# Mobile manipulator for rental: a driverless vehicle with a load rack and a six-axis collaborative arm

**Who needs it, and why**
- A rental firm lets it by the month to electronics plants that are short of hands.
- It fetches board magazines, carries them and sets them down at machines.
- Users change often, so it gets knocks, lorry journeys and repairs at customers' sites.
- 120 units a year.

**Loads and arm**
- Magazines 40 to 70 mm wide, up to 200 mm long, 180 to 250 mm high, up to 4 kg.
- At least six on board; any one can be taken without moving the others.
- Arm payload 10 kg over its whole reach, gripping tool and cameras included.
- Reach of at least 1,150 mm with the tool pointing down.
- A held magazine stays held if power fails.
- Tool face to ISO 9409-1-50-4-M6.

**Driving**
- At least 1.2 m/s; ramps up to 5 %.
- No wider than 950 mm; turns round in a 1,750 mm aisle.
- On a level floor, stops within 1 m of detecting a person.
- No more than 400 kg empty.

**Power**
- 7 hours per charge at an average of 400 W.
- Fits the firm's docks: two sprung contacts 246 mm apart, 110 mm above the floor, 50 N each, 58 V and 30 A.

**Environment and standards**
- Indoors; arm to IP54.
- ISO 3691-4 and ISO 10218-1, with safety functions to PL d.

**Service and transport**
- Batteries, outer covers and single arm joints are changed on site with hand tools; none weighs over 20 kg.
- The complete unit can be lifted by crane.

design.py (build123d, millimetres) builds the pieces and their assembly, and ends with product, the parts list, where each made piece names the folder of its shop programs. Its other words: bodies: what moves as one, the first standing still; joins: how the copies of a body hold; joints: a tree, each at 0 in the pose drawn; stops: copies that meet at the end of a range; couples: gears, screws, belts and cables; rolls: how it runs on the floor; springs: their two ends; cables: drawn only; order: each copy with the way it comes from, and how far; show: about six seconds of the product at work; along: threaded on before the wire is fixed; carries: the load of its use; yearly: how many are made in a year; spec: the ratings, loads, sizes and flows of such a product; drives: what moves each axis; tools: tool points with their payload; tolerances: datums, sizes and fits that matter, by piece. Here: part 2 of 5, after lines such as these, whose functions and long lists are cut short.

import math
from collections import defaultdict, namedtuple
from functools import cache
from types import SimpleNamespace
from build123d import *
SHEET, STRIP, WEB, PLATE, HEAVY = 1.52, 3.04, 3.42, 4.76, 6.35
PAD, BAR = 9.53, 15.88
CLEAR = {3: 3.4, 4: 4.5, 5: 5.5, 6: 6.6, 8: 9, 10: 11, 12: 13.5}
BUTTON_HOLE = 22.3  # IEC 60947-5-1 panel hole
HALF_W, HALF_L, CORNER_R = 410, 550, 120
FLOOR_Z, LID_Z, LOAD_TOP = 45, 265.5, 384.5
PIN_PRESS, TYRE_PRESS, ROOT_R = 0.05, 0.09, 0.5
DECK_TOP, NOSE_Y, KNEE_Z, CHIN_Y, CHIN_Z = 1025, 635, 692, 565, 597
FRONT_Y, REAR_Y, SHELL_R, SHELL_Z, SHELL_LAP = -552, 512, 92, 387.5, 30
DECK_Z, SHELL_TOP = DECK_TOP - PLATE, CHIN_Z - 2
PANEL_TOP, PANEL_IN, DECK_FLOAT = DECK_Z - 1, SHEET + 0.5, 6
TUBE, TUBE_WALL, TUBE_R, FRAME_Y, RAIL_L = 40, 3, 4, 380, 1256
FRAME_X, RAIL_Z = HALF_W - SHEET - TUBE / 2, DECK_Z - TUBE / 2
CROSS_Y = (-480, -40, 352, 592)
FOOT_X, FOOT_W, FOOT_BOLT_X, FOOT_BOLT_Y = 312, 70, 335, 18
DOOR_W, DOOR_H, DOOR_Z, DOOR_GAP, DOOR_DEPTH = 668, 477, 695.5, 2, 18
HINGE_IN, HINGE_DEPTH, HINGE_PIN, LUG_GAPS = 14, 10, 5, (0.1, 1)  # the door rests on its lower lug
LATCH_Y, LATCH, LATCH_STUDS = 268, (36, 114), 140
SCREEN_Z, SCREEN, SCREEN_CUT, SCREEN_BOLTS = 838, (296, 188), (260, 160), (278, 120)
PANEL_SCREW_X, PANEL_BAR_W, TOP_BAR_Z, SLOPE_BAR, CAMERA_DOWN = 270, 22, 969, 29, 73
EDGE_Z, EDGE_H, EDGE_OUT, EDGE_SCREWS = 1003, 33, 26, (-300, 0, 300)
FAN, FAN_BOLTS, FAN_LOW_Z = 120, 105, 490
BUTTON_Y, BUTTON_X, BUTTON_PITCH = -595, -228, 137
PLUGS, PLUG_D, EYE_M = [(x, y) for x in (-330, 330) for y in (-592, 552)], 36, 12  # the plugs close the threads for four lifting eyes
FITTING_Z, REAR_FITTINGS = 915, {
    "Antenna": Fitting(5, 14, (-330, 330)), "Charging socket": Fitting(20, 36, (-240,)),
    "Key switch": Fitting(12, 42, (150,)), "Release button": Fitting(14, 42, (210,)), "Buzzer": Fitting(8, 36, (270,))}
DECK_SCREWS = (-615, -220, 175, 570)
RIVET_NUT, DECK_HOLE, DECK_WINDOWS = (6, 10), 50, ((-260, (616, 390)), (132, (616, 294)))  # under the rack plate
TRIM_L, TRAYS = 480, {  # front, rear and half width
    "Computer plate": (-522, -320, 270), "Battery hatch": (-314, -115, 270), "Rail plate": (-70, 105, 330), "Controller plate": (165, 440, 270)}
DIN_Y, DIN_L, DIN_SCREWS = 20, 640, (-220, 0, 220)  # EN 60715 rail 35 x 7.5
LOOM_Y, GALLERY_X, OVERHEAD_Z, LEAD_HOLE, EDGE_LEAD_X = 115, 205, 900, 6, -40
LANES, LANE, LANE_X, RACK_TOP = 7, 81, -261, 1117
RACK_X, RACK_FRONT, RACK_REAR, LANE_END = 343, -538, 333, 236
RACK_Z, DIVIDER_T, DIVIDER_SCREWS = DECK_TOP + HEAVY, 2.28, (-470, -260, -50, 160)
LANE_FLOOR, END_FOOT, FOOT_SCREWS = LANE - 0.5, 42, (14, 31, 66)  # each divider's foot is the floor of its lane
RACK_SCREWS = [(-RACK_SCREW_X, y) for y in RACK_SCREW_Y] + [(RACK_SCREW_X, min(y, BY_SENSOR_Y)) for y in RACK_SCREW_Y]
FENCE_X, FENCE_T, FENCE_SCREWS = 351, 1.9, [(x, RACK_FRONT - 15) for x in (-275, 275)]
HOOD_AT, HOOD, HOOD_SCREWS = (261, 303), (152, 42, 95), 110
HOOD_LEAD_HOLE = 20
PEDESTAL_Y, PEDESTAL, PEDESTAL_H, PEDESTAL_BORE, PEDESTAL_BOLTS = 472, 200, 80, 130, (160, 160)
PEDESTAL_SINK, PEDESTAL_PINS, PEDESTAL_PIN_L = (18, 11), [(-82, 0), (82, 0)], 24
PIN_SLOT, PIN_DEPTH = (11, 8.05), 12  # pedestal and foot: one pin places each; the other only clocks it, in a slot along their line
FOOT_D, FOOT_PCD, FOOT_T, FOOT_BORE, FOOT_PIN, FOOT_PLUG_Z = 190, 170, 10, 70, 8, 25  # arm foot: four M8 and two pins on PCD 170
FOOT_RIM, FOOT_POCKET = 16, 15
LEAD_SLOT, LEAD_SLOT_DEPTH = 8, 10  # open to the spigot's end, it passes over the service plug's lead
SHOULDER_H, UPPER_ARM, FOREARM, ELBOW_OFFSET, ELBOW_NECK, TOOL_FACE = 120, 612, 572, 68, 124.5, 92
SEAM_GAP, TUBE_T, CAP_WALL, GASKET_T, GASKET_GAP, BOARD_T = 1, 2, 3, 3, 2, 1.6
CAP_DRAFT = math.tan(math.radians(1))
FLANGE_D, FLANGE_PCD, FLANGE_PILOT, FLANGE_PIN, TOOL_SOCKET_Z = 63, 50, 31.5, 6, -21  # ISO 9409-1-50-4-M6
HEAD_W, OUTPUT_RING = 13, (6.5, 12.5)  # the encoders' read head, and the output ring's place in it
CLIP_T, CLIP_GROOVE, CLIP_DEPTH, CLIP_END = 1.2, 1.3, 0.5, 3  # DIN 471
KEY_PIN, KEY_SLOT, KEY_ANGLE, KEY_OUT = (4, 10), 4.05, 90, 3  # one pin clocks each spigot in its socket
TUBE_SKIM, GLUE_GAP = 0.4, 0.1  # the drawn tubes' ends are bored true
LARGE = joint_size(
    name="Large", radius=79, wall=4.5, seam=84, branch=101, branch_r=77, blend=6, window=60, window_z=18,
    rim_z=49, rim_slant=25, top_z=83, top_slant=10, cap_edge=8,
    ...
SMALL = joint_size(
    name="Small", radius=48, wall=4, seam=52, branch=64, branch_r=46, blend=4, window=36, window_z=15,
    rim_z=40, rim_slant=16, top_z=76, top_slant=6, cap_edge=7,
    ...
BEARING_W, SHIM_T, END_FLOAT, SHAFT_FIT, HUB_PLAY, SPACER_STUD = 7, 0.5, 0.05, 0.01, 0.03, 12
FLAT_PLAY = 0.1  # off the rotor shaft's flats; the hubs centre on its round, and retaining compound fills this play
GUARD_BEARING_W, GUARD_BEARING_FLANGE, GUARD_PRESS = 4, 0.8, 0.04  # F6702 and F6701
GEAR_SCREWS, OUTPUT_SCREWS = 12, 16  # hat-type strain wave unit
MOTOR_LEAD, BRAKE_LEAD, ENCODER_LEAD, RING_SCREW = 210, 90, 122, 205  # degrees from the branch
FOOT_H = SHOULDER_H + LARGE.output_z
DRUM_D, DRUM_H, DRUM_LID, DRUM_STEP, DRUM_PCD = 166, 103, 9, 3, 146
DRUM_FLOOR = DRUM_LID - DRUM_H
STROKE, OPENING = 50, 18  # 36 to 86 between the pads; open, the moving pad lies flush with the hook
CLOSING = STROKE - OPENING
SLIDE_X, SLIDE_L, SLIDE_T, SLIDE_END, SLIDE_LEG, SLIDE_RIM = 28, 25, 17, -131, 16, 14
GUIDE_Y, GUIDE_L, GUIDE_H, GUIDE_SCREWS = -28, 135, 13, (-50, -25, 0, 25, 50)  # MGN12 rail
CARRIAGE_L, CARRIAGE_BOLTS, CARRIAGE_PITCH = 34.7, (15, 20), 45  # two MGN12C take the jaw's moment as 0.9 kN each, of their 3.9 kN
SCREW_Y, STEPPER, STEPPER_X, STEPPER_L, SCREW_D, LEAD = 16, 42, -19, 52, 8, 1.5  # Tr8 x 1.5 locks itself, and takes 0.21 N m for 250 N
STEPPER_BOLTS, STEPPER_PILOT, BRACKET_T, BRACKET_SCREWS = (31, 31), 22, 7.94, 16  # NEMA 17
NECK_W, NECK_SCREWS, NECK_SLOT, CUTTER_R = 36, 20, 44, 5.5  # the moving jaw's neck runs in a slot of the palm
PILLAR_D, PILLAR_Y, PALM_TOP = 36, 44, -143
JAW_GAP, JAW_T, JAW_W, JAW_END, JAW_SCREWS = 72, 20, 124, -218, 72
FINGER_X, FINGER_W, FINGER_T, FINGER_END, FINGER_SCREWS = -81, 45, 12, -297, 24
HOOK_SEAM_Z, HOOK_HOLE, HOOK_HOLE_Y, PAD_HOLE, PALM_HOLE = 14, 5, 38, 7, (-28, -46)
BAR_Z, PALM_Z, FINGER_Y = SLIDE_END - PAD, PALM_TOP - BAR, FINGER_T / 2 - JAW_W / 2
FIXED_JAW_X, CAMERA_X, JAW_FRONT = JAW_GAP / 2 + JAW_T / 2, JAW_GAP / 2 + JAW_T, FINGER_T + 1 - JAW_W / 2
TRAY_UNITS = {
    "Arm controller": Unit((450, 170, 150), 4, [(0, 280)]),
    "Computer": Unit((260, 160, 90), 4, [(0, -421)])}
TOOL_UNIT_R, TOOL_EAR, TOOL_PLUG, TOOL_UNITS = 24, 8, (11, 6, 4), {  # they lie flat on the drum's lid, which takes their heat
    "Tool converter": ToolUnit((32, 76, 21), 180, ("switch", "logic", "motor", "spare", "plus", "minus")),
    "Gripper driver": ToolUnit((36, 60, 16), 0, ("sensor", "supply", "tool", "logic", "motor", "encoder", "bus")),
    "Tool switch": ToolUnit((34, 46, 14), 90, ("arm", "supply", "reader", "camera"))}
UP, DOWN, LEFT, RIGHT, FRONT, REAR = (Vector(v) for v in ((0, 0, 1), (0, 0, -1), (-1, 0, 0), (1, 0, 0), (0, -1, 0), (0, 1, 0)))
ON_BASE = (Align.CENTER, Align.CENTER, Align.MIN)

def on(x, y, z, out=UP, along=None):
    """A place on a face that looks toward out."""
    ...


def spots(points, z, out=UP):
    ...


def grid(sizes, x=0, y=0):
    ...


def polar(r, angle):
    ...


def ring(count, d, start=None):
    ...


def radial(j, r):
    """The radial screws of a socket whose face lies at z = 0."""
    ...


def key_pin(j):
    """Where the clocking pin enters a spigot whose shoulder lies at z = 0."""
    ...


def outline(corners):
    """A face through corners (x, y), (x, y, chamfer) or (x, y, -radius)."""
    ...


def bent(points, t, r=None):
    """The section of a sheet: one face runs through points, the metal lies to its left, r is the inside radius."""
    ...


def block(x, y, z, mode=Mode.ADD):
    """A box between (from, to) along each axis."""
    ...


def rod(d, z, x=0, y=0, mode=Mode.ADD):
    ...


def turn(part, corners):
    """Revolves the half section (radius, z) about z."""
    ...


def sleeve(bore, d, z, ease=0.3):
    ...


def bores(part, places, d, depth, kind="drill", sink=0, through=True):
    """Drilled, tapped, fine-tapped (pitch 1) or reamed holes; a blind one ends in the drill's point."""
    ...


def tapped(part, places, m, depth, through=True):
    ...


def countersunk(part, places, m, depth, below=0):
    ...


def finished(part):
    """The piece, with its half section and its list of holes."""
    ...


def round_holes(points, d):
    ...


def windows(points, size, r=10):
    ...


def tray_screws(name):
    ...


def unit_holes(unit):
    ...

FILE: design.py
def make_edge_trim():
    """From the underside of a plate's edge; the plate lies toward +y."""
    with BuildPart() as part:
        extrude(Plane.YZ * outline([(8, 0), (0, 0), (0, PLATE), (8, PLATE), (8, PLATE + 2), (-2, PLATE + 2, -2), (-2, -2, -2), (8, -2)]), TRIM_L / 2, both=True)
    return finished(part)


def make_grommet(d, bore, length):
    """From under its collar."""
    with BuildPart() as part:
        turn(part, [(bore / 2, -length), (d / 2 + 0.1, -length, 0.3), (d / 2 + 0.1, 0), (d / 2 + 2, 0), (d / 2 + 2, 1.5, 0.5), (bore / 2, 1.5, 0.5)])
    return finished(part)


def make_tray(name):
    """One of four plates that lift out singly; the looms rise beside the rail's."""
    front, rear, half = TRAYS[name]
    holes = [p for unit in TRAY_UNITS.values() for p in unit_holes(unit)] + [(x, DIN_Y) for x in DIN_SCREWS]
    with BuildPart() as part:
        with BuildSketch():
            with Locations((0, (front + rear) / 2)):
                RectangleRounded(2 * half, rear - front, 10)
                if name == "Battery hatch":
                    SlotOverall(100, 30, mode=Mode.SUBTRACT)  # a hand hole
            round_holes(tray_screws(name), CLEAR[5])
        extrude(amount=PLATE)
        tapped(part, spots([(x, y) for x, y in holes if front < y < rear], PLATE), 4, PLATE)
    return finished(part)


# ================================================================ cabinet frame
POST_L, CROSS_L = RAIL_Z - TUBE / 2 - LOAD_TOP - PAD, 2 * FRAME_X - TUBE
SLOPE = Vector(0, NOSE_Y - CHIN_Y, CHIN_Z - KNEE_Z).normalized()
BUTTONS = [(BUTTON_X + k * BUTTON_PITCH, BUTTON_Y) for k in range(4)]
DIVIDERS = [LANE_X + k * LANE for k in range(LANES + 1)]
END_HOLES = [(-x, y) for x in FOOT_SCREWS[:2] for y in DIVIDER_SCREWS]
LANE_HOLES = [(-FOOT_SCREWS[2 * (k % 2)], y) for k, y in enumerate(DIVIDER_SCREWS)]
DIVIDER_HOLES = [(x + u, y) for x in DIVIDERS for u, y in (END_HOLES if x == LANE_X else LANE_HOLES)]
HOOD_HOLES = [(-HOOD_SCREWS / 2, 0), (HOOD_SCREWS / 2, 0)]
HINGE_X, DOOR_HALF_H = HINGE_IN - DOOR_W / 2, DOOR_H / 2 - DOOR_GAP


def on_face(z, inset=0):
    """A place on the front overhang's upright face, looking out."""
    return on(0, inset - NOSE_Y, z, FRONT, RIGHT)


def on_slope(down, inset=0):
    return on(*(Vector(0, -NOSE_Y, KNEE_Z) + SLOPE * down), SLOPE.cross(RIGHT), RIGHT) * Pos(0, 0, -inset)


def panel_screws():
    return [place * Pos(x, 0) for place in (on_face(TOP_BAR_Z), on_slope(SLOPE_BAR)) for x in (-PANEL_SCREW_X, PANEL_SCREW_X)]


def square_tube(length):
    with BuildSketch() as section:
        RectangleRounded(TUBE, TUBE, TUBE_R)
        RectangleRounded(TUBE - 2 * TUBE_WALL, TUBE - 2 * TUBE_WALL, TUBE_R - TUBE_WALL, mode=Mode.SUBTRACT)
    extrude(section.sketch, length / 2, both=True)


def make_frame_foot():
    with BuildPart() as part:
        with BuildSketch():
            with Locations(((FOOT_X + HALF_W - 2) / 2, 0)):
                RectangleRounded(HALF_W - 2 - FOOT_X, FOOT_W, 5)
            round_holes([(FOOT_BOLT_X, -FOOT_BOLT_Y), (FOOT_BOLT_X, FOOT_BOLT_Y)], CLEAR[10])
        extrude(amount=PAD)
    return finished(part)


def make_frame_post():
    with BuildPart() as part:
        square_tube(POST_L)
    return finished(part)


def make_long_rail():
    with BuildPart() as part:
        square_tube(RAIL_L)
        bores(part, [on(0, TUBE / 2, -y, REAR) for y in DECK_SCREWS], RIVET_NUT[0], TUBE_WALL)
    return finished(part)


def make_rivet_nut():
    # Once set, it bulges under the tube's wall
    d, length = RIVET_NUT
    with BuildPart() as part:
        turn(part, sleeve(4, d + 0.04, (-length, 0), 0.2))
    return finished(part)


def make_cross_rail():
    with BuildPart() as part:
        square_tube(CROSS_L)
    return finished(part)


def make_arm_plate():
    with BuildPart() as part:
        with BuildSketch():
            Rectangle(PEDESTAL, CROSS_Y[3] - CROSS_Y[2] - TUBE)
            round_holes([(0, 0)], PEDESTAL_BORE - 10)
        extrude(amount=BAR)
        tapped(part, spots(grid(PEDESTAL_BOLTS), BAR), 10, BAR)
        bores(part, spots(PEDESTAL_PINS, BAR), FOOT_PIN, BAR, "ream")
    return finished(part)


def make_lifting_lug():
    """About its thread; it is welded to the long rail, under a plug of the deck."""
    rail, r = FRAME_X - TUBE / 2 - abs(PLUGS[0][0]), PLUG_D / 2
    with BuildPart() as part:
        extrude(outline([(-r, -r, -12), (rail, -r), (rail, r), (-r, r, -12)]), BAR)
        tapped(part, [on(0, 0, BAR)], EYE_M, BAR)
    return finished(part)


def make_panel_bar():
    with BuildPart() as part:
        with BuildSketch():
            Rectangle(2 * (HALF_W - SHEET), PANEL_BAR_W)
        extrude(amount=PLATE)
        tapped(part, spots([(-PANEL_SCREW_X, 0), (PANEL_SCREW_X, 0)], PLATE), 4, PLATE)
    return finished(part)


def make_hinge_lug():
    """About the door's axis: x along the door, y into the cabinet."""
    post = -FRAME_Y + TUBE / 2 - HINGE_X
    with BuildPart() as part:
        extrude(outline([(post, -4), (-12, -7), (8, -7, -6), (8, 8, -6), (post, 24)]), PLATE)
        bores(part, [on(0, 0, PLATE)], HINGE_PIN, PLATE)
    return finished(part)


def make_hinge_pin():
    with BuildPart() as part:
        turn(part, sleeve(HINGE_PIN - 2, HINGE_PIN + 0.06, (0, 12)))
    return finished(part)


def make_keeper():
    """The door's rim shuts on its face, and the latch's cam turns behind it."""
    with BuildPart() as part:
        extrude(outline([(DOOR_W / 2 - 19, -30, -8), (FRAME_Y - TUBE / 2, -30), (FRAME_Y - TUBE / 2, 30), (DOOR_W / 2 - 19, 30, -8)]), WEB)
    return finished(part)


# ================================================================ cabinet shell
def make_right_panel():
    front, rear = FRONT_Y + SHELL_R, REAR_Y - SHELL_R
    end_x, lean = HALF_W - SHELL_R - SHELL_LAP, math.asin(SLOPE.Y)
    nose, knee = NOSE_Y - PANEL_IN, KNEE_Z + PANEL_IN * math.tan(lean / 2)
    chin, floor = CHIN_Y - PANEL_IN * math.tan(math.pi / 4 - lean / 2), CHIN_Z + PANEL_IN
    with BuildPart() as part:
        with BuildSketch(Plane.YZ.offset(HALF_W - SHEET)):
            add(outline([(-nose, PANEL_TOP), (-nose, knee, -3), (-chin, floor, -3), (front + 4, floor), (front + 4, SHELL_TOP), (front + 2, SHELL_TOP), (front + 2, SHELL_Z),
                         (rear - 2, SHELL_Z), (rear - 2, SHELL_TOP), (rear - 4, SHELL_TOP), (rear - 4, floor), (chin, floor, -3), (nose, knee, -3), (nose, PANEL_TOP)]))
            windows([(0, DOOR_Z)], (DOOR_W, DOOR_H), 2)
        extrude(amount=SHEET)
        for corner in ([(end_x, FRONT_Y), (HALF_W, FRONT_Y), (HALF_W, front + 3)], [(HALF_W, rear - 3), (HALF_W, REAR_Y), (end_x, REAR_Y)]):
            extrude(Pos(0, 0, SHELL_Z) * bent(corner, SHEET, SHELL_R - SHEET), SHELL_TOP - SHELL_Z)
    return finished(part)


def make_left_panel():
    with BuildPart() as part:
        add(mirror(make_right_panel(), Plane.YZ, mode=Mode.PRIVATE))
    return finished(part)


def fan_grille():
    """Slots and screw holes for a 120 mm fan."""
    with BuildSketch() as grille:
        for y in range(-48, 49, 12):
            with Locations((0, y)):
                SlotOverall(round(2 * math.sqrt(57 ** 2 - y ** 2)) - 6, 7)
        with Locations(*grid((FAN_BOLTS, FAN_BOLTS))):
            Circle(CLEAR[4] / 2)
    return grille.sketch


def make_lower_panel(fan=False):
    with BuildPart() as part:
        block((SHELL_R + SHELL_LAP - HALF_W, HALF_W - SHELL_R - SHELL_LAP), (SHELL_Z, SHELL_TOP), (-SHEET, 0))
        if fan:
            extrude(Pos(0, FAN_LOW_Z) * fan_grille(), -SHEET, mode=Mode.SUBTRACT)
    return finished(part)


def overhang(floor_y):
    """The bent sheet of an overhang, with the holes for its screws and for the lead of its safety edge."""
    extrude(Plane.YZ * bent([(-NOSE_Y, PANEL_TOP), (-NOSE_Y, KNEE_Z), (-CHIN_Y, CHIN_Z), (-floor_y, CHIN_Z)], SHEET), HALF_W, both=True)
    with Locations(*panel_screws(), *(on_face(EDGE_Z) * Pos(x, 0) for x in EDGE_SCREWS)):
        Cylinder(CLEAR[4] / 2, 6, mode=Mode.SUBTRACT)
    with Locations(on_face(EDGE_Z) * Pos(EDGE_LEAD_X, 0)):
        Cylinder(LEAD_HOLE / 2, 6, mode=Mode.SUBTRACT)


def make_front_overhang():
    with BuildPart() as part:
        overhang(-FRONT_Y - SHELL_R)
        with BuildSketch(on_face(SCREEN_Z)):
            RectangleRounded(*SCREEN_CUT, 2)
            with Locations(*grid(SCREEN_BOLTS)):
                Circle(CLEAR[4] / 2)
        extrude(amount=3, both=True, mode=Mode.SUBTRACT)
        with BuildSketch(on_slope(CAMERA_DOWN)):
            RectangleRounded(80, 42, 2)
            with Locations((-47, 0), (47, 0)):
                Circle(CLEAR[3] / 2)
        extrude(amount=3, both=True, mode=Mode.SUBTRACT)
    return finished(part)


def make_rear_overhang():
    with BuildPart() as part:
        overhang(REAR_Y - SHELL_R)
        extrude(on_face(SCREEN_Z) * fan_grille(), 3, both=True, mode=Mode.SUBTRACT)
        with Locations(*(on_face(FITTING_Z) * Pos(x, 0) for fitting in REAR_FITTINGS.values() for x in fitting.places)):
            Cylinder(BUTTON_HOLE / 2, 6, mode=Mode.SUBTRACT)
    return finished(part)


def make_door():
    """From the middle of its outer face: x toward the latch, z into the cabinet."""
    x, y, relief = DOOR_W / 2 - DOOR_GAP, DOOR_HALF_H, 2 * SHEET + 1
    with BuildPart() as part:
        extrude(Plane.XZ * bent([(-x, DOOR_DEPTH), (-x, 0), (x, 0), (x, DOOR_DEPTH)], SHEET), y - relief, both=True)
        extrude(Plane.YZ * bent([(-y, DOOR_DEPTH), (-y, 0), (y, 0), (y, DOOR_DEPTH)], SHEET), x - relief, both=True)
        with BuildSketch():
            with Locations((LATCH_Y, 0)):
                RectangleRounded(LATCH[0] + 0.6, LATCH[1] + 0.6, 3)
            with Locations((LATCH_Y, -LATCH_STUDS / 2), (LATCH_Y, LATCH_STUDS / 2)):
                Circle(2)
        extrude(amount=SHEET, mode=Mode.SUBTRACT)
        with Locations(on(HINGE_X, 0, HINGE_DEPTH, REAR)):
            Cylinder(HINGE_PIN / 2 + 0.15, DOOR_H, mode=Mode.SUBTRACT)
    return finished(part)


def make_latch_body():
    with BuildPart() as part:
        with BuildSketch(Plane.XY.offset(-4)):
            RectangleRounded(*LATCH, 3)
        extrude(amount=DOOR_DEPTH + WEB + 4)
        with BuildSketch(Plane.XY.offset(SHEET)):
            RectangleRounded(LATCH[0] + 8, LATCH_STUDS + 16, 4)
            round_holes([(0, -LATCH_STUDS / 2), (0, LATCH_STUDS / 2)], CLEAR[4])
        extrude(amount=2.5)
        block((-11, 11), (-50, -14), (-4, -1), Mode.SUBTRACT)
        rod(12.1, (-4, 30), mode=Mode.SUBTRACT)
        rod(17.2, (-4, -1.1), mode=Mode.SUBTRACT)
    return finished(part)


def make_latch_cam():
    back = DOOR_DEPTH + WEB + 0.05
    with BuildPart() as part:
        turn(part, [(0, -4), (8.5, -4), (8.5, -1.15), (6, -1.15), (6, back), (0, back)])
        extrude(Pos(0, 0, back) * outline([(-10, -9, -8), (DOOR_W / 2 - LATCH_Y - 8, -9, -5), (DOOR_W / 2 - LATCH_Y - 8, 9, -5), (-10, 9, -8)]), 3)
        block((-0.8, 0.8), (-4, 4), (-4, 6), Mode.SUBTRACT)
    return finished(part)


def make_safety_edge():
    with BuildPart() as part:
        extrude(Plane.YZ * outline([(-EDGE_H / 2, 0), (EDGE_H / 2, 0), (EDGE_H / 2, EDGE_OUT, -15), (-EDGE_H / 2, EDGE_OUT, -15)]), HALF_W - 1, both=True)
        bores(part, spots([(x, 0) for x in EDGE_SCREWS], 0, DOWN), 4, 9)
    return finished(part)


def make_touchscreen():
    with BuildPart() as part:
        with BuildSketch():
            RectangleRounded(*SCREEN, 3)
        extrude(amount=7)
        block((1 - SCREEN_CUT[0] / 2, SCREEN_CUT[0] / 2 - 1), (1 - SCREEN_CUT[1] / 2, SCREEN_CUT[1] / 2 - 1), (-38, 0))
        block((-129.2, 129.2), (-77.2, 79.2), (5.5, 7), Mode.SUBTRACT)
        bores(part, spots(grid(SCREEN_BOLTS), 0, DOWN), 4, 5.5)
    return finished(part)


def make_glass(width, length):
    with BuildPart() as part:
        Box(width, length, 1, align=ON_BASE)
    return finished(part)


def make_depth_camera():
    with BuildPart() as part:
        with BuildSketch():
            RectangleRounded(107, 62, 8)
        extrude(amount=6)
        block((-39, 39), (-20, 20), (-28, 0))
        with BuildSketch(Plane.XY.offset(6)):
            RectangleRounded(80, 40, 6)
            round_holes([(-27, 0), (0, 0), (27, 0)], 17)
            with Locations((-32, -25), (32, -25)):
                SlotOverall(18, 6)
        extrude(amount=-3, mode=Mode.SUBTRACT)
        bores(part, spots([(-47, 0), (47, 0)], 0, DOWN), 3, 5.3)
    return finished(part)


def make_fan():
    """From the panel's inner face, with its wire guard."""
    with BuildPart() as part:
        with BuildSketch():
            RectangleRounded(FAN, FAN, 5)
            Circle(FAN / 2 - 3, mode=Mode.SUBTRACT)
            Circle(22)
            with PolarLocations(38, 7):
                Rectangle(42, 14)
        extrude(amount=-25)
        with BuildSketch(Plane.XY.offset(-25)):
            for r in range(51, 22, -7):
                Circle(r + 0.8)
                Circle(r - 0.8, mode=Mode.SUBTRACT)
            with PolarLocations(40, 4, 45):
                Rectangle(44, 2)
        extrude(amount=-1.6)
        bores(part, spots(grid((FAN_BOLTS, FAN_BOLTS)), 0), 4, 9)
    return finished(part)


def make_button():
    with BuildPart() as part:
        turn(part, [(0, -42), (11, -42), (11, 0), (19, 0), (19, 7), (21.5, 7), (21.5, 10), (18, 10), (18, 26, -3), (0, 26)])
    return finished(part)


def make_stop_button():
    with BuildPart() as part:
        turn(part, [(0, -42), (11, -42), (11, 0), (19, 0), (19, 9), (14, 11), (14, 21), (21, 21), (21, 33, -6), (0, 35)])
    return finished(part)


def make_fitting(name):
    height, depth, _ = REAR_FITTINGS[name]
    with BuildPart() as part:
        turn(part, [(0, -depth), (11, -depth), (11, 0), (18, 0), (18, height, -2.5), (0, height)])
    return finished(part)


def make_deck_plug():
    with BuildPart() as part:
        turn(part, [(0, -18), (EYE_M / 2, -18, 1), (EYE_M / 2, 0), (PLUG_D / 2, 0), (PLUG_D / 2, 3, -1.5), (0, 3)])
        with BuildSketch(Plane.XY.offset(3)):
            RegularPolygon(3, 6, major_radius=False)
        extrude(amount=-5, mode=Mode.SUBTRACT)
    return finished(part)


# ================================================================ deck, rack and pedestal
def make_deck():
    """It lies on the rails, whose holes for the rivet nuts are drilled to its pattern after welding."""
    with BuildPart() as part:
        with BuildSketch():
            RectangleRounded(2 * HALF_W, 2 * NOSE_Y, 2)
            round_holes(BUTTONS, BUTTON_HOLE)
            round_holes(PLUGS, CLEAR[EYE_M] + DECK_FLOAT)
            round_holes([(x, PEDESTAL_Y + y) for x, y in PEDESTAL_PINS], CLEAR[FOOT_PIN] + DECK_FLOAT)
            round_holes(grid(PEDESTAL_BOLTS, 0, PEDESTAL_Y), CLEAR[10] + DECK_FLOAT)
            round_holes([(0, PEDESTAL_Y)], DECK_HOLE)
            for y, size in DECK_WINDOWS:
                windows([(0, y)], size, 30)
            round_holes([HOOD_AT], HOOD_LEAD_HOLE)
        extrude(amount=PLATE)
        countersunk(part, spots([(s * FRAME_X, y) for s in (-1, 1) for y in DECK_SCREWS], PLATE), 4, PLATE)
        tapped(part, spots(RACK_SCREWS + FENCE_SCREWS, PLATE), 4, PLATE)
    return finished(part)


def make_rack_plate():
    with BuildPart() as part:
        extrude(outline([(-RACK_X, RACK_FRONT, -3), (RACK_X, RACK_FRONT, -3), (RACK_X, RACK_REAR, -3), (-RACK_X, RACK_REAR, -3)]), HEAVY)
        rod(HOOD_LEAD_HOLE + 2, (0, HEAVY), *HOOD_AT, Mode.SUBTRACT)
        countersunk(part, spots(RACK_SCREWS, HEAVY), 4, HEAVY)
        countersunk(part, spots([(HOOD_AT[0] + x, HOOD_AT[1]) for x, _ in HOOD_HOLES], 0, DOWN), 4, HEAVY)
        tapped(part, spots(DIVIDER_HOLES, HEAVY), 3, HEAVY)
    return finished(part)


def make_divider(foot=LANE_FLOOR, holes=LANE_HOLES):
    """Its screws lie sunk in its foot, so that a load stands flat and slides freely."""
    with BuildPart() as part:
        section = bent([(DIVIDER_T / 2 - foot, 0), (DIVIDER_T / 2, 0), (DIVIDER_T / 2, RACK_TOP - RACK_Z)], DIVIDER_T)
        extrude(Plane.XZ.offset(-LANE_END) * section, LANE_END - RACK_FRONT - 1)
        countersunk(part, spots(holes, DIVIDER_T), 3, DIVIDER_T)
    return finished(part)


RACK_BAR, RACK_BAR_L = (20, 40, 2), LANES * LANE + 22


def make_rack_bar():
    height, width, wall = RACK_BAR
    with BuildPart() as part:
        with BuildSketch(Plane.YZ):
            Rectangle(width, height)
            Rectangle(width - 2 * wall, height - 2 * wall, mode=Mode.SUBTRACT)
        extrude(amount=RACK_BAR_L / 2, both=True)
    return finished(part)


def make_rack_fence():
    back = RACK_FRONT - 0.5
    with BuildPart() as part:
        extrude(Plane.YZ * bent([(back - 24, 0), (back, 0), (back, RACK_TOP - DECK_TOP)], FENCE_T), FENCE_X, both=True)
        fillet(part.edges().filter_by(Axis.Y).group_by(Axis.Z)[-1], 4)
        for x, y in FENCE_SCREWS:
            rod(CLEAR[4], (0, FENCE_T), x, y, Mode.SUBTRACT)
    return finished(part)


def make_rack_sensor():
    with BuildPart() as part:
        Box(*HOOD, align=ON_BASE)
        chamfer(part.edges().filter_by(Axis.X).group_by(Axis.Z)[-1], 2)
        bores(part, spots(HOOD_HOLES, 0, DOWN) + spots(HOOD_HOLES, HOOD[2]), 4, 9)
    return finished(part)


def make_sensor_hood():
    y = HOOD[1] / 2 + SHEET + 0.5
    with BuildPart() as part:
        extrude(Plane.YZ * bent([(y, -20), (y, SHEET), (-y, SHEET), (-y, -20)], SHEET), HOOD[0] / 2 + 3, both=True)
        for x, _ in HOOD_HOLES:
            rod(CLEAR[4], (0, SHEET), x, 0, Mode.SUBTRACT)
    return finished(part)


def make_pedestal():
    with BuildPart() as part:
        with BuildSketch():
            RectangleRounded(PEDESTAL, PEDESTAL, 12)
            Circle(PEDESTAL_BORE / 2, mode=Mode.SUBTRACT)
        extrude(amount=PEDESTAL_H)
        d, depth = PEDESTAL_SINK
        for x, y in grid(PEDESTAL_BOLTS):
            rod(d, (PEDESTAL_H - depth, PEDESTAL_H), x, y, Mode.SUBTRACT)
        bores(part, spots(grid(PEDESTAL_BOLTS), PEDESTAL_H - depth), CLEAR[10], PEDESTAL_H - depth)
        tapped(part, spots(ring(4, FOOT_PCD), PEDESTAL_H), 8, 20, through=False)
        bores(part, spots(ring(2, FOOT_PCD), PEDESTAL_H), FOOT_PIN, 12, "ream", through=False)
        bores(part, spots(PEDESTAL_PINS[:1], 0, DOWN), FOOT_PIN + 0.03, PIN_DEPTH, "ream", through=False)
        with BuildSketch():
            with Locations(PEDESTAL_PINS[1]):
                SlotOverall(*PIN_SLOT)
        extrude(amount=PIN_DEPTH, mode=Mode.SUBTRACT)
    return finished(part)


# ================================================================ arm: shells
def slanted(z, angle):
    """A plane through the axis at z that rises toward the branch."""
    return Plane(Pos(0, 0, z) * Rot(0, -angle, 0))


def branch_socket(j):
    return Pos(j.branch_x, 0, 0) * Rot(0, 90, 0)


def key_slot_depth(j):
    return j.spigot / 2 + 3


def socket_fixings(part, j, place):
    """A socket's radial screws, and the slot for the spigot's pin."""
    countersunk(part, [place * spot for spot in radial(j, j.branch_r)], j.radial_m, j.branch_r - j.socket / 2 + 1, 0.35)
    slot = Pos(j.socket / 2 - 1, -KEY_SLOT / 2, -key_slot_depth(j)) * Solid.make_box(j.branch_r - j.socket / 2 + 2, KEY_SLOT, j.spigot)
    add(place * Rot(0, 0, KEY_ANGLE) * slot, mode=Mode.SUBTRACT)


def socket_bore(j, place):
    """The seat for the next spigot, with its lead-in."""
    r = j.socket / 2
    seat = outline([(0, -j.spigot - 1), (r, -j.spigot - 1), (r, -0.5), (r + 0.5, 0), (0, 0)])
    add(place * Solid.revolve(Plane.XZ * seat, 360, Axis.Z), mode=Mode.SUBTRACT)


def housing_outside(j, stock=0):
    with BuildPart() as part:
        with Locations((0, 0, j.mouth_z - stock)):
            Cylinder(j.radius, 3 * j.radius, rotation=(0, 0, 180), align=ON_BASE)
        with BuildSketch(Plane.YZ):
            Circle(j.branch_r)
        extrude(amount=j.branch_x + stock)
        fillet([e for e in part.edges() if e.geom_type not in (GeomType.LINE, GeomType.CIRCLE)], j.blend)
    return part.part


def housing_room(j, stock=0, past=5):
    """The barrel's room with the gear's ledge, and the branch's, which opens into it by a window for the cable."""
    inner, bore, ledge = j.radius - j.wall, j.gear_d / 2 - stock, j.case_d / 2 + 1 - stock
    barrel = outline([(0, j.mouth_z - past), (bore, j.mouth_z - past), (bore, j.ledge_z - stock), (ledge, j.ledge_z - stock), (ledge, j.ledge_z + j.ledge),
                      (inner, j.ledge_z + j.ledge), (inner, 1.3 * j.radius + past), (0, 1.3 * j.radius + past)])
    with BuildPart() as part:
        with BuildSketch(Plane.YZ.offset(0.55 * j.radius)):
            Circle(j.socket / 2 - 2)
        extrude(amount=j.branch_x + past - 0.55 * j.radius)
        Cylinder(j.radius, 4 * j.radius, rotation=(0, 0, 180), mode=Mode.SUBTRACT)
        with BuildSketch(Plane.YZ):
            with Locations((0, j.window_z)):
                Circle(j.window / 2)
        extrude(amount=j.radius + 5)
        add(Rot(0, 0, 180) * Solid.revolve(Plane.XZ * barrel, 360, Axis.Z))
    return part.part


def make_housing(j):
    """About the crossing of its axes: the output at -z, the lid at +z, the branch along +x."""
    with BuildPart() as part:
        add(housing_outside(j))
        split(bisect_by=slanted(j.rim_z, j.rim_slant), keep=Keep.BOTTOM)
        add(housing_room(j), mode=Mode.SUBTRACT)
        chamfer(part.edges().group_by(Axis.Z)[0].sort_by(SortBy.RADIUS)[0], 0.8)
        socket_bore(j, branch_socket(j))
        socket_fixings(part, j, branch_socket(j))
        tapped(part, spots(ring(GEAR_SCREWS, j.gear_pcd), j.ledge_z, DOWN), j.gear_m, j.ledge)
    return finished(part)


def cap_form(j, inset=0):
    """The lid's outside, or its inside at inset, with the mould's draft."""
    with BuildPart() as part:
        Cone(j.radius - inset + CAP_DRAFT * j.rim_z, j.radius - inset - CAP_DRAFT * (2 * j.radius - j.rim_z), 2 * j.radius, align=ON_BASE)
        split(bisect_by=slanted(j.top_z, j.top_slant).offset(-inset), keep=Keep.BOTTOM)
        fillet(part.faces().filter_by(GeomType.PLANE).sort_by(Axis.Z)[-1].edges(), j.cap_edge - inset)
    return part.part


def cap_wells(j):
    """The three wells in which the lid's screws sit."""
    r, hole, floor = j.m + 0.2, CLEAR[j.m] / 2, j.boss_z + CAP_WALL
    well = outline([(0, j.boss_z), (hole, j.boss_z), (hole, floor), (r, floor), (r + CAP_DRAFT * j.radius, floor + j.radius), (0, floor + j.radius)])
    return [Pos(x, y) * Solid.revolve(Plane.XZ * well, 360, Axis.Z) for x, y in ring(3, j.spacer_pcd)]


def make_cap(j):
    with BuildPart() as part:
        add(cap_form(j))
        add(cap_form(j, CAP_WALL), mode=Mode.SUBTRACT)
        split(bisect_by=slanted(j.rim_z, j.rim_slant).offset(GASKET_GAP), keep=Keep.TOP)
        with BuildPart():
            with Locations(*spots(ring(3, j.spacer_pcd), j.boss_z)):
                Cone(j.m + 1.9, j.m + 1.9 + CAP_DRAFT * j.radius, j.radius, align=ON_BASE)
            split(bisect_by=slanted(j.top_z, j.top_slant).offset(-CAP_WALL / 2), keep=Keep.BOTTOM)
        add(cap_wells(j), mode=Mode.SUBTRACT)
    return finished(part)


def lid_plugs(j):
    """The plugs lie just under the lid's slope."""
    rise = math.tan(math.radians(j.top_slant))
    return [Pos(x, y, j.top_z + (x - j.m - 1) * rise) for x, y in ring(3, j.spacer_pcd)]


def make_lid_plug(j):
    with BuildPart() as part:
        turn(part, [(0, -4), (j.m + 0.7, -4, 0.8), (j.m + 0.7, 0), (0, 0)])
    return finished(part)


def make_gasket(j):
    stretch = 1 / math.cos(math.radians(j.rim_slant))
    with BuildPart() as part:
        with BuildSketch():
            Ellipse((j.radius - 0.3) * stretch, j.radius - 0.3)
            Ellipse((j.radius - j.wall) * stretch, j.radius - j.wall, mode=Mode.SUBTRACT)
        extrude(amount=GASKET_T)
    return finished(part)


def make_seam_band(j):
    """Its bore is drawn unstretched."""
    bore = j.branch_r - j.band_stretch
    with BuildPart() as part:
        turn(part, [(bore, -j.band), (j.radius, -j.band, 1), (j.radius, 0, 0.3), (bore, 0)])
    return finished(part)

def make_foot():
    j, r = LARGE, LARGE.socket / 2
    with BuildPart() as part:
        turn(part, [(FOOT_BORE / 2, 0, 1), (FOOT_D / 2, 0, 0.5), (FOOT_D / 2, FOOT_RIM, 1.5), (j.branch_r, FOOT_RIM), (j.branch_r, FOOT_H, 0.5), (r, FOOT_H, 0.5),
                    (r, FOOT_H - j.spigot - 1), (r - 3, FOOT_H - j.spigot - 1), (r - 3, 6), (FOOT_BORE / 2, 6, 1)])
        with BuildSketch(Plane.XY.offset(FOOT_T)):
            with PolarLocations(FOOT_PCD / 2 + 10, 4, 45):
                SlotCenterToCenter(20, FOOT_POCKET)
        extrude(amount=FOOT_RIM, mode=Mode.SUBTRACT)
        bores(part, spots(ring(4, FOOT_PCD), FOOT_T), CLEAR[8], FOOT_T)
        rear_pin, front_pin = ring(2, FOOT_PCD)
        bores(part, spots([front_pin], FOOT_RIM), FOOT_PIN + 0.03, FOOT_RIM, "ream")
        with BuildSketch():
            with Locations(rear_pin):
                SlotOverall(*PIN_SLOT, rotation=90)
        extrude(amount=FOOT_RIM, mode=Mode.SUBTRACT)
        socket_fixings(part, j, Pos(0, 0, FOOT_H))
        bores(part, [on(j.branch_r, 0, FOOT_PLUG_Z, RIGHT)], 12, j.branch_r - r + 1, "fine")  # M12 x 1 connector
    return finished(part)


def make_foot_plug():
    with BuildPart() as part:
        turn(part, [(0, -7), (6, -7), (6, 0), (8, 0), (8, 18), (9, 19), (9, 36), (7.5, 38), (7, 60, -2), (0, 60)])
    return finished(part)


ELBOW_FACE, BAND_SEAT = ELBOW_OFFSET - SEAM_GAP / 2, LARGE.band + 0.3
ELBOW_SOCKET, NECK_SOCKET = Pos(0, 0, ELBOW_FACE), Pos(ELBOW_NECK, 0, 0) * Rot(0, 90, 0)


def elbow_body(dome_r, depth, neck_r, end_r, past, blend):
    """A dome about the elbow's axis and a neck along the forearm's."""
    with BuildPart() as part:
        dome = outline([(0, -depth), (dome_r, -depth, 12 - dome_r), (dome_r, ELBOW_FACE + past), (0, ELBOW_FACE + past)])
        add(Rot(0, 0, 180) * Solid.revolve(Plane.XZ * dome, 360, Axis.Z))
        revolve(outline([(5, 0), (5, neck_r), (42, neck_r, -100), (ELBOW_NECK - 19, end_r, -60), (ELBOW_NECK + past, end_r), (ELBOW_NECK + past, 0)]), Axis.X)
        fillet([e for e in part.edges() if e.geom_type not in (GeomType.LINE, GeomType.CIRCLE)], blend)
    return part.part


def elbow_outside(stock=0):
    return elbow_body(LARGE.branch_r, 62, 56, SMALL.branch_r, stock, 18)


def elbow_room(past=5):
    return elbow_body(LARGE.socket / 2 - 2, 56, 50, SMALL.socket / 2 - 2, past, 12)


def make_elbow():
    with BuildPart() as part:
        add(elbow_outside())
        add(elbow_room(), mode=Mode.SUBTRACT)
        with BuildSketch(Plane.XY.offset(ELBOW_FACE)):
            Circle(LARGE.branch_r + 15)
            Circle(LARGE.branch_r, mode=Mode.SUBTRACT)
        extrude(amount=-BAND_SEAT, mode=Mode.SUBTRACT)
        for j, place in ((LARGE, ELBOW_SOCKET), (SMALL, NECK_SOCKET)):
            socket_bore(j, place)
            socket_fixings(part, j, place)
    return finished(part)


def bored_ends(d, length, depth):
    """The half section of a drawn tube whose ends are bored true."""
    r, bore, seat = d / 2, d / 2 - TUBE_T, d / 2 - TUBE_T + TUBE_SKIM
    return [(seat, 0, 0.3), (r, 0), (r, length), (seat, length, 0.3), (seat, length - depth), (bore, length - depth - 1), (bore, depth + 1), (seat, depth)]


def tube_pin(j):
    """The cross pin that clocks a flange in its tube, from the flange's shoulder."""
    return Rot(0, 0, j.tube_pin) * on(j.tube_d / 2, 0, j.tube_collar + j.lap / 2, RIGHT)


def tube_flanges(j, length):
    """The places of a tube's two flanges, from its first end."""
    return Pos(0, 0, -j.tube_collar), Pos(0, 0, length + j.tube_collar) * Rot(0, 180, 0) * Rot(0, 0, j.tube_twist)


def make_arm_tube(j, length):
    with BuildPart() as part:
        turn(part, bored_ends(j.tube_d, length, j.lap + 1))
        bores(part, [flange * tube_pin(j) for flange in tube_flanges(j, length)], KEY_PIN[0], TUBE_T + 0.5, "ream")
    return finished(part)


def spigot_holes(part, j):
    tapped(part, radial(j, j.socket / 2), j.radial_m, (j.socket - j.spigot_bore) / 2 + 0.5)
    bores(part, [key_pin(j)], KEY_PIN[0], (j.socket - j.spigot_bore) / 2 + 0.5, "ream")


def make_tube_flange(j):
    """From its shoulder: the spigot below, the plug that is bonded into the tube above."""
    r, bore, plug, top = j.socket / 2 - 0.03, j.spigot_bore / 2, j.tube_d / 2 - TUBE_T + TUBE_SKIM - GLUE_GAP, j.tube_collar + j.lap
    collar = [(j.branch_r, 0, 0.3), (j.branch_r, 2), (j.tube_d / 2, j.tube_collar)] if j.tube_d < 2 * j.branch_r else [(j.tube_d / 2, 0, 0.3), (j.tube_d / 2, j.tube_collar)]
    with BuildPart() as part:
        turn(part, [(bore, -j.spigot, 0.5), (r, -j.spigot, 0.8), (r, 0), *collar, (plug, j.tube_collar), (plug, top, 1), (plug - 3, top, 0.5), (plug - 3, 4), (bore, 0, 0)])
        spigot_holes(part, j)
        bores(part, [tube_pin(j) * Pos(0, 0, plug - j.tube_d / 2)], KEY_PIN[0], 3.5, "ream")
    return finished(part)


def make_tool_flange():
    """From the socket's face."""
    j, r, face = SMALL, SMALL.socket / 2, -TOOL_FACE - SMALL.output_z
    with BuildPart() as part:
        turn(part, [(8, face + 6, 0.5), (FLANGE_PILOT / 2, face + 6), (FLANGE_PILOT / 2, face, 0.5), (FLANGE_D / 2, face, 0.5), (FLANGE_D / 2, face + 7), (j.branch_r, face + 7, 2),
                    (j.branch_r, 0, 0.3), (r, 0, 0.5), (r, -j.spigot - 1), (r - 3, -j.spigot - 1), (r - 3, face + 13), (8, face + 13, 1)])
        tapped(part, spots(ring(4, FLANGE_PCD), face, DOWN), 6, 13)
        bores(part, [on(FLANGE_PCD / 2, 0, face, DOWN)], FLANGE_PIN, 13, "ream")
        socket_fixings(part, j, Pos())
        bores(part, [on(-j.branch_r, 0, TOOL_SOCKET_Z, LEFT)], 8, 8, "fine")  # M8 x 1 connector
    return finished(part)


def make_tool_socket():
    with BuildPart() as part:
        turn(part, [(0, -7), (4, -7), (4, 0), (5.5, 0), (5.5, 3), (4, 3), (4, 9), (3, 9), (3, 4), (0, 4)])
    return finished(part)


# ================================================================ arm: inside a joint
def make_output_flange(j):
    """From its shoulder. It carries the circular spline in a pilot, the cable guard in its middle and an O-ring round its collar."""
    r, bore, collar, face = j.socket / 2 - 0.03, j.spigot_bore / 2, j.gear_d / 2 - 0.25, j.collar - j.recess
    root, low, high = j.gear_d / 2 - 0.86 * j.cord, (j.collar - j.groove) / 2, (j.collar + j.groove) / 2
    guard, hole = j.guard_seat / 2, j.guard_bore / 2
    with BuildPart() as part:
        turn(part, [(hole, face - j.web, -1), (bore, face - j.web), (bore, -j.spigot, 0.5), (r, -j.spigot, 0.8), (r, 0), (collar, 0), (collar, low), (root, low), (root, high), (collar, high),
                    (collar, j.collar, 0.4), (j.spline_d / 2, j.collar, 0.4), (j.spline_d / 2, face), (guard, face, 0.3), (guard, face - j.web + 1.5), (hole, face - j.web + 1.5)])
        bores(part, spots(ring(OUTPUT_SCREWS, j.output_pcd, 0), face), CLEAR[j.gear_m], j.web)
        spigot_holes(part, j)
        if j is LARGE:
            block((bore - 1, r + 1), (-LEAD_SLOT / 2, LEAD_SLOT / 2), (-j.spigot, LEAD_SLOT_DEPTH - j.spigot), Mode.SUBTRACT)
    return finished(part)


def make_cable_guard(j):
    """Pressed home in the output flange; its other end carries the output's encoder ring and runs in a bearing."""
    r, bore, foot, seat = j.guard_d / 2, j.guard_bore / 2, (j.guard_seat + GUARD_PRESS) / 2, j.guard_seat / 2 - 0.01
    neck, shoulder = j.spline_z + 1.5, j.head_z + OUTPUT_RING[0]
    with BuildPart() as part:
        turn(part, [(bore, j.guard_z, 0.3), (foot, j.guard_z, 0.3), (foot, neck), (r, neck), (r, shoulder), (seat, shoulder), (seat, j.guard_top, 0.3), (bore, j.guard_top, 0.3)])
    return finished(part)


def make_guard_liner(j):
    """From the guard's mouth: the cables bend over its rounded lip."""
    r, bore = j.guard_bore / 2 + 0.03, j.guard_bore / 2 - 0.7
    with BuildPart() as part:
        turn(part, [(bore, -8, -0.4), (r, -8, 0.2), (r, 0), (r + 1.4, 0), (r + 1.4, 1.4), (bore, 1.4, -1.8)])
    return finished(part)


def make_guard_shield(j):
    """It closes the encoders' head, holds the guard's bearing, and in the large joints takes the bridge's heat."""
    with BuildPart() as part:
        rod(j.brake_d, (0, STRIP))
        bores(part, [on(0, 0, STRIP)], j.guard_bearing[0] - 0.01, STRIP, "ream")
        countersunk(part, spots(ring(3, j.brake_pcd, 0), STRIP), j.m, STRIP)
    return finished(part)


def make_guard_bearing_outer(j):
    """From under its flange."""
    (d, flange), track, low = j.guard_bearing, j.guard_seat / 2 + 1.25, GUARD_BEARING_FLANGE - GUARD_BEARING_W
    with BuildPart() as part:
        turn(part, [(track, low), (d / 2, low, 0.2), (d / 2, 0), (flange / 2, 0), (flange / 2, GUARD_BEARING_FLANGE), (track, GUARD_BEARING_FLANGE),
                    (track, -0.3), (track + 0.9, -1.2), (track, -2.1)])
    return finished(part)


def make_guard_bearing_inner(j):
    bore, track, low = j.guard_seat / 2, j.guard_seat / 2 + 1.2, GUARD_BEARING_FLANGE - GUARD_BEARING_W
    with BuildPart() as part:
        turn(part, [(bore, low, 0.2), (track, low), (track, -2.1), (track + 0.9, -1.2), (track, -0.3), (track, GUARD_BEARING_FLANGE), (bore, GUARD_BEARING_FLANGE, 0.2)])
    return finished(part)


def make_felt_ring(j):
    """It keeps the gear's grease out of the hollow rotor shaft, whose end presses it by 0.3."""
    with BuildPart() as part:
        turn(part, sleeve(j.guard_d + 0.2, j.end_d + 2, (0, 1.3), 0))
    return finished(part)


def make_o_ring(j):
    with BuildPart() as part:
        Torus(j.gear_d / 2 - 0.36 * j.cord, j.cord / 2)
    return finished(part)


def make_motor_case(j):
    seat, seal, stator, outer = j.bearing_d / 2 - 0.005, j.bearing_d / 2 - 2, j.stator_d / 2, j.case_d / 2
    flange, nose = j.gear_d / 2 - 0.02, j.ledge_z - BEARING_W - 9
    with BuildPart() as part:
        turn(part, [(seal, nose, 0.5), (j.hub_d / 2, nose, 1), (j.hub_d / 2, j.case_z), (flange, j.case_z, 0.3), (flange, j.ledge_z, 0.8), (outer, j.ledge_z), (outer, j.plate_z, 0.8),
                    (stator, j.plate_z, 0.5), (stator, j.stator_z), (stator - 3, j.stator_z), (stator - 3, j.ledge_z), (seat, j.ledge_z, 0.4), (seat, j.ledge_z - BEARING_W), (seal, j.ledge_z - BEARING_W)])
        bores(part, spots(ring(GEAR_SCREWS, j.gear_pcd), j.case_z, DOWN), CLEAR[j.gear_m], j.case_flange)
        tapped(part, spots(ring(3, j.spacer_pcd), j.plate_z), j.m, 2 * j.m + 1, through=False)
    return finished(part)


def make_rear_plate(j):
    """The two bearings face each other and hold the rotor both ways; a shim in this seat sets its end float."""
    seat, pilot, low = j.bearing_d / 2 + 0.005, j.stator_d / 2 - 0.015, j.plate_z - 2
    floor = low + BEARING_W + SHIM_T + END_FLOAT
    with BuildPart() as part:
        turn(part, [(seat, low, 0.4), (pilot, low, 0.5), (pilot, j.plate_z), (j.case_d / 2, j.plate_z, 0.3), (j.case_d / 2, j.brake_z, 0.8), (seat - 2, j.brake_z, 0.3), (seat - 2, floor), (seat, floor)])
        bores(part, spots(ring(3, j.spacer_pcd), j.brake_z), CLEAR[j.m], j.brake_z - j.plate_z)
        tapped(part, spots(ring(3, j.brake_pcd, 0), j.brake_z), j.m, j.brake_z - low)
        bores(part, [on(*motor_lead(j), j.brake_z)], j.motor_cable + 2, j.brake_z - low)
    return finished(part)


def make_bearing_shim(j):
    with BuildPart() as part:
        turn(part, sleeve(j.bearing_d - 4, j.bearing_d - 0.2, (0, SHIM_T), 0))
    return finished(part)


def motor_lead(j):
    """Where the motor's leads pass the rear plate, beside the brake."""
    return polar(j.stator_d / 2 - j.motor_cable / 2 - 3, MOTOR_LEAD)


def make_rotor_shaft(j):
    """Each end has a shoulder, two flats that drive its hubs, and a circlip."""
    r, land, bore, stub, groove = j.shaft_d / 2 + SHAFT_FIT / 2, j.shaft_d / 2 + 1.5, j.shaft_bore / 2, j.end_d / 2, j.end_d / 2 - CLIP_DEPTH
    front, rear, magnet = j.front_clip_z, j.rear_clip_z, j.stator_z + 4
    start, end = front - CLIP_END, rear + CLIP_END
    with BuildPart() as part:
        turn(part, [(bore, start, 0.3), (stub, start, 0.4), (stub, front - CLIP_GROOVE), (groove, front - CLIP_GROOVE), (groove, front), (stub, front),
                    (stub, j.front_shoulder), (r, j.front_shoulder, 0.4), (r, j.ledge_z, -ROOT_R), (land, j.ledge_z), (land, j.ledge_z + 1), (land + 1.5, j.ledge_z + 2.5),
                    (land + 1.5, magnet), (land, magnet, -ROOT_R), (land, j.plate_z - 2, 0.3), (r, j.plate_z - 2, -ROOT_R), (r, j.rear_shoulder, 0.4), (stub, j.rear_shoulder),
                    (stub, rear), (groove, rear), (groove, rear + CLIP_GROOVE), (stub, rear + CLIP_GROOVE), (stub, end, 0.4), (bore, end, 0.3)])
        for z in ((start, j.front_shoulder), (j.rear_shoulder, end)):
            for s in (-1, 1):
                block((-r, r), (s * (j.flats - FLAT_PLAY) / 2, s * r), z, Mode.SUBTRACT)
    return finished(part)


def hub_bore(j, z):
    """A sliding fit on the rotor shaft's end, with its two flats."""
    with BuildSketch(Plane.XY.offset(z[0])) as bore:
        Circle((j.end_d + HUB_PLAY) / 2)
        Rectangle(j.shaft_d, j.flats, mode=Mode.INTERSECT)
    extrude(bore.sketch, z[1] - z[0], mode=Mode.SUBTRACT)


def make_circlip(j):
    r = j.end_d / 2 - CLIP_DEPTH
    with BuildPart() as part:
        with BuildSketch():
            with Locations((-0.6, 0)):
                Circle(r + 2.2)
            with Locations((r + 1.9, -2.4), (r + 1.9, 2.4)):
                Circle(2)
                Circle(1, mode=Mode.SUBTRACT)
            Circle(r, mode=Mode.SUBTRACT)
            Rectangle(2 * r, 1.2, align=(Align.MIN, Align.CENTER), mode=Mode.SUBTRACT)
        extrude(amount=CLIP_T)
    return finished(part)


def make_stator(j):
    bore, r, end = j.stator_bore / 2, j.stator_d / 2 - 0.02, j.stator_w
    with BuildPart() as part:
        turn(part, [(bore + 2, 0), (r, 0, 0.6), (r, end - 4), (r - 2, end - 4), (r - 2, end, -1.5), (bore + 2, end, -1.5), (bore + 2, end - 4), (bore, end - 4), (bore, 4), (bore + 2, 4)])
    return finished(part)


def make_rotor(j):
    with BuildPart() as part:
        turn(part, sleeve(j.shaft_d + 3.04, j.stator_bore - 1, (4, j.stator_w - 4), 0.5))
    return finished(part)


def ball_track(r, end):
    middle = BEARING_W / 2
    return [(r, end), (r, middle - 1.7), (r + 1.7, middle), (r, middle + 1.7), (r, BEARING_W - end)]


def make_bearing_inner(j):
    with BuildPart() as part:
        turn(part, [(j.shaft_d / 2, 0, ROOT_R), *ball_track(j.shaft_d / 2 + 1.9, 0), (j.shaft_d / 2, BEARING_W, ROOT_R)])
    return finished(part)


def make_bearing_outer(j):
    r = j.bearing_d / 2
    with BuildPart() as part:
        turn(part, [(r - 2, 0.4), (r - 2, 0), (r, 0, 0.4), (r, BEARING_W, 0.4), (r - 2, BEARING_W), (r - 2, BEARING_W - 0.4), *ball_track(j.shaft_d / 2 + 1.95, 0.4)[::-1]])
    return finished(part)


def make_shaft_seal(j):
    r, shaft = j.bearing_d / 2 - 1.95, j.shaft_d / 2
    with BuildPart() as part:
        turn(part, [(shaft + 1.5, 0), (r, 0, 0.3), (r, 4, 0.3), (shaft + 1.5, 4), (shaft - 0.1, 2.5), (shaft - 0.1, 1.5)])
    return finished(part)


def make_circular_spline(j):
    with BuildPart() as part:
        turn(part, sleeve(j.flex_d + 0.4, j.spline_d - 0.03, (j.spline_z, j.race_z), 0.5))
        bores(part, spots(ring(OUTPUT_SCREWS, j.output_pcd, 0), j.race_z), CLEAR[j.gear_m], j.spline_w)
    return finished(part)


def make_flexspline(j):
    r, wall, start = j.flex_d / 2, 0.6, j.spline_z + 1.5
    with BuildPart() as part:
        turn(part, [(r - wall, start), (r, start), (r, j.case_z - 2), (j.race_d / 2 + 0.5, j.case_z - 2), (j.race_d / 2 + 0.5, j.brim_z), (j.gear_d / 2 - 0.1, j.brim_z),
                    (j.gear_d / 2 - 0.1, j.case_z), (j.race_d / 2, j.case_z), (j.race_d / 2, j.case_z - 1.2), (r - wall, j.case_z - 1.2)])
        bores(part, spots(ring(GEAR_SCREWS, j.gear_pcd), j.case_z), CLEAR[j.gear_m], j.brim)
    return finished(part)


def make_wave_generator(j):
    hub, r, low, high = j.shaft_d / 2 + 5, j.flex_d / 2 - 0.7, j.spline_z + 1.5, j.front_shoulder
    with BuildPart() as part:
        turn(part, [(0, j.front_clip_z), (hub, j.front_clip_z), (hub, low), (r, low, 0.5), (r, high, 0.5), (r - 6, high), (r - 6, high - 2), (hub, high - 2), (hub, high), (0, high)])
        hub_bore(j, (low, high))
    return finished(part)


def race(j, play):
    """The roller track between the output bearing's rings."""
    r, middle = j.race_d / 2 - 3 + play, j.race_z + j.race_w / 2
    return [(r, j.race_z), (r, middle - 2.5), (r + 2.5, middle), (r, middle + 2.5), (r, j.brim_z)]


def make_output_inner(j):
    with BuildPart() as part:
        turn(part, [(j.flex_d / 2 + 1.5, j.race_z), *race(j, 1.9), (j.flex_d / 2 + 1.5, j.brim_z)])
        bores(part, spots(ring(OUTPUT_SCREWS, j.output_pcd, 0), j.race_z, DOWN), j.gear_m, j.race_w - 3)
    return finished(part)


def make_output_outer(j):
    r = j.gear_d / 2 - 0.02
    with BuildPart() as part:
        turn(part, [*race(j, 2), (r, j.brim_z, 0.3), (r, j.race_z, 0.3)])
        bores(part, spots(ring(GEAR_SCREWS, j.gear_pcd), j.brim_z), CLEAR[j.gear_m], j.race_w)
    return finished(part)


def lead_notch(j, height):
    with BuildSketch() as notch:
        with Locations(Pos(motor_lead(j)) * Rot(0, 0, MOTOR_LEAD) * Pos(10, 0)):
            SlotCenterToCenter(20, j.motor_cable + 2)
    extrude(notch.sketch, height, mode=Mode.SUBTRACT)


def make_brake_body(j):
    hub, disc, top = j.shaft_d / 2 + 3.5, j.brake_pcd / 2 - j.m, j.brake_w
    with BuildPart() as part:
        turn(part, [(hub, 0), (j.brake_d / 2, 0, 0.5), (j.brake_d / 2, top, 0.5), (hub, top), (hub, 5.2), (disc, 5.2), (disc, 2), (hub, 2)])
        lead_notch(j, top)
        bores(part, spots(ring(3, j.brake_pcd, 0), top), CLEAR[j.m], top)
    return finished(part)


def make_brake_disc(j):
    hub, disc, low, high = j.shaft_d / 2 + 3, j.brake_pcd / 2 - j.m - 0.6, j.rear_shoulder - j.brake_z, j.brake_w + 0.4
    with BuildPart() as part:
        turn(part, [(0, low), (hub, low), (hub, 2.1), (disc, 2.1), (disc, 5.1), (hub, 5.1), (hub, high), (0, high)])
        hub_bore(j, (low, high))
    return finished(part)


def make_encoder_head(j):
    top = HEAD_W
    with BuildPart() as part:
        turn(part, sleeve(j.shaft_d + 12, j.brake_d, (0, top), 0.5))
        lead_notch(j, top)
        bores(part, spots(ring(3, j.brake_pcd, 0), top), CLEAR[j.m], top)
    return finished(part)


def make_motor_ring(j):
    z = (0.4, j.rear_clip_z - j.head_z)
    with BuildPart() as part:
        rod(j.shaft_d + 11, z)
        hub_bore(j, z)
    return finished(part)


def ring_screw(j):
    """The mouth of the thread for the output ring's set screw."""
    return on(j.shaft_d / 2 + 5.5, 0, sum(OUTPUT_RING) / 2, RIGHT)


def ring_wall(j):
    return j.shaft_d / 2 + 5.5 - j.guard_seat / 2


def make_output_ring(j):
    with BuildPart() as part:
        turn(part, sleeve(j.guard_seat, j.shaft_d + 11, OUTPUT_RING, 0.2))
        bores(part, [ring_screw(j)], 3, ring_wall(j) + 0.5)
    return finished(part)


def make_spacer(m, height, stud):
    with BuildPart() as part:
        with BuildSketch():
            RegularPolygon({3: 2.5, 4: 3.5}[m], 6, major_radius=False)
        extrude(amount=height)
        rod(m, (-stud, 0))
        rod(m, (height - 6.5, height), mode=Mode.SUBTRACT)
    return finished(part)


def make_driver_board(j):
    with BuildPart() as part:
        with BuildSketch():
            Circle(j.board_d / 2)
            with Locations((j.board_flat + 20, 0)):
                Rectangle(40, j.board_d, mode=Mode.SUBTRACT)
            Circle(j.board_hole / 2, mode=Mode.SUBTRACT)
            round_holes(ring(3, j.spacer_pcd), j.m + 0.3)
            round_holes([j.plug_peg], j.peg_d)
        extrude(amount=BOARD_T)
    return finished(part)


# ================================================================ gripper
SLIDE_Z, LID_UNDER = DRUM_FLOOR + GUIDE_H, -7
SCREW_Z, SLIDE_TOP = SLIDE_Z + SLIDE_T / 2, SLIDE_Z + SLIDE_T
GUIDE_HOLES = [(x, GUIDE_Y) for x in GUIDE_SCREWS]
CARRIAGES = [OPENING - STROKE / 2 + s * CARRIAGE_PITCH / 2 for s in (-1, 1)]
CARRIAGE_HOLES = [p for x in CARRIAGES for p in grid(CARRIAGE_BOLTS, x, GUIDE_Y)]
NUT_SEAT = on(SLIDE_X - SLIDE_L / 2, SCREW_Y, SCREW_Z, LEFT, REAR)
BRACKET_HOLES = [(STEPPER_X + BRACKET_T / 2, SCREW_Y + s * BRACKET_SCREWS / 2) for s in (-1, 1)]
PILLARS = [(0, -PILLAR_Y), (0, PILLAR_Y)]
DRUM_SCREWS = ring(4, DRUM_PCD)
CAMERA_LEAD, SENSOR_LEAD = (32, 58), (-30, -58)
BAR_HOLES = [(SLIDE_X - 6.5, 0), (SLIDE_X + 6.5, 0)]
NECK_HOLES = [(-FIXED_JAW_X, -NECK_SCREWS / 2), (-FIXED_JAW_X, NECK_SCREWS / 2)]
JAW_HOLES = [(0, -JAW_SCREWS / 2), (0, JAW_SCREWS / 2)]
FINGER_HOLES = [(FINGER_X - FINGER_SCREWS / 2, FINGER_Y), (FINGER_X + FINGER_SCREWS / 2, FINGER_Y)]
HOOK_HOLES = [(x, HOOK_HOLE_Y) for x, _ in FINGER_HOLES]
SENSOR_Z, PAD_Z, BACK_STOP_SCREWS = -258, -189, (-185, -205)
SENSOR_X, SENSOR_TOP = (FINGER_X - FINGER_W / 2 - 13, FINGER_X - FINGER_W / 2 - 3.5), -152
CAMERA_SCREWS, READER_SCREWS = grid((50, 30), 0, -185), [(-40, PAD_Z), (40, PAD_Z)]
DRUM_SEAT = DRUM_D / 2 - TUBE_T + TUBE_SKIM - 0.05


def tool_unit_place(unit):
    return Rot(0, 0, unit.angle) * Pos(TOOL_UNIT_R + unit.size[0] / 2, 0, LID_UNDER)


def tool_unit_ears(unit):
    return [(0, s * (unit.size[1] - TOOL_EAR) / 2) for s in (-1, 1)]


def tool_unit_screws(unit, z):
    return [tool_unit_place(unit) * place for place in spots(tool_unit_ears(unit), z, DOWN)]


def tool_unit_sockets(unit):
    """Two rows on its underside."""
    rows = math.ceil(len(unit.sockets) / 2)
    pitch = (unit.size[1] - 2 * TOOL_EAR) / rows
    return {name: ((k % 2 - 0.5) * (TOOL_PLUG[0] + 3), (k // 2 - (rows - 1) / 2) * pitch) for k, name in enumerate(unit.sockets)}


def make_drum_lid():
    r, seat, low = DRUM_D / 2, DRUM_SEAT, -DRUM_LID - DRUM_STEP
    with BuildPart() as part:
        turn(part, [(8, LID_UNDER, 0.5), (seat - 14, LID_UNDER), (seat - 14, low, 0.5), (seat, low, 0.5), (seat, -DRUM_LID), (r, -DRUM_LID), (r, 0, -7), (FLANGE_PILOT / 2 - 0.02, 0), (FLANGE_PILOT / 2 - 0.02, 4, 0.8), (8, 4, 0.5)])
        bores(part, spots(ring(4, FLANGE_PCD), 0), CLEAR[6], 7)
        bores(part, [on(FLANGE_PCD / 2, 0, 0)], FLANGE_PIN + 0.03, 7, "ream")
        tapped(part, spots(DRUM_SCREWS, low, DOWN), 5, -low)
        tapped(part, [place for unit in TOOL_UNITS.values() for place in tool_unit_screws(unit, 0)], 3, -LID_UNDER)
    return finished(part)


DRUM_TUBE_L = DRUM_H - 2 * DRUM_LID + DRUM_STEP


def make_drum():
    with BuildPart() as part:
        turn(part, bored_ends(DRUM_D, DRUM_TUBE_L, DRUM_STEP + 1))
    return finished(part)


FLOOR_SLOT = (SLIDE_X - SLIDE_L / 2 - OPENING, SLIDE_X + SLIDE_L / 2 + CLOSING + 1, 12, 3.5)
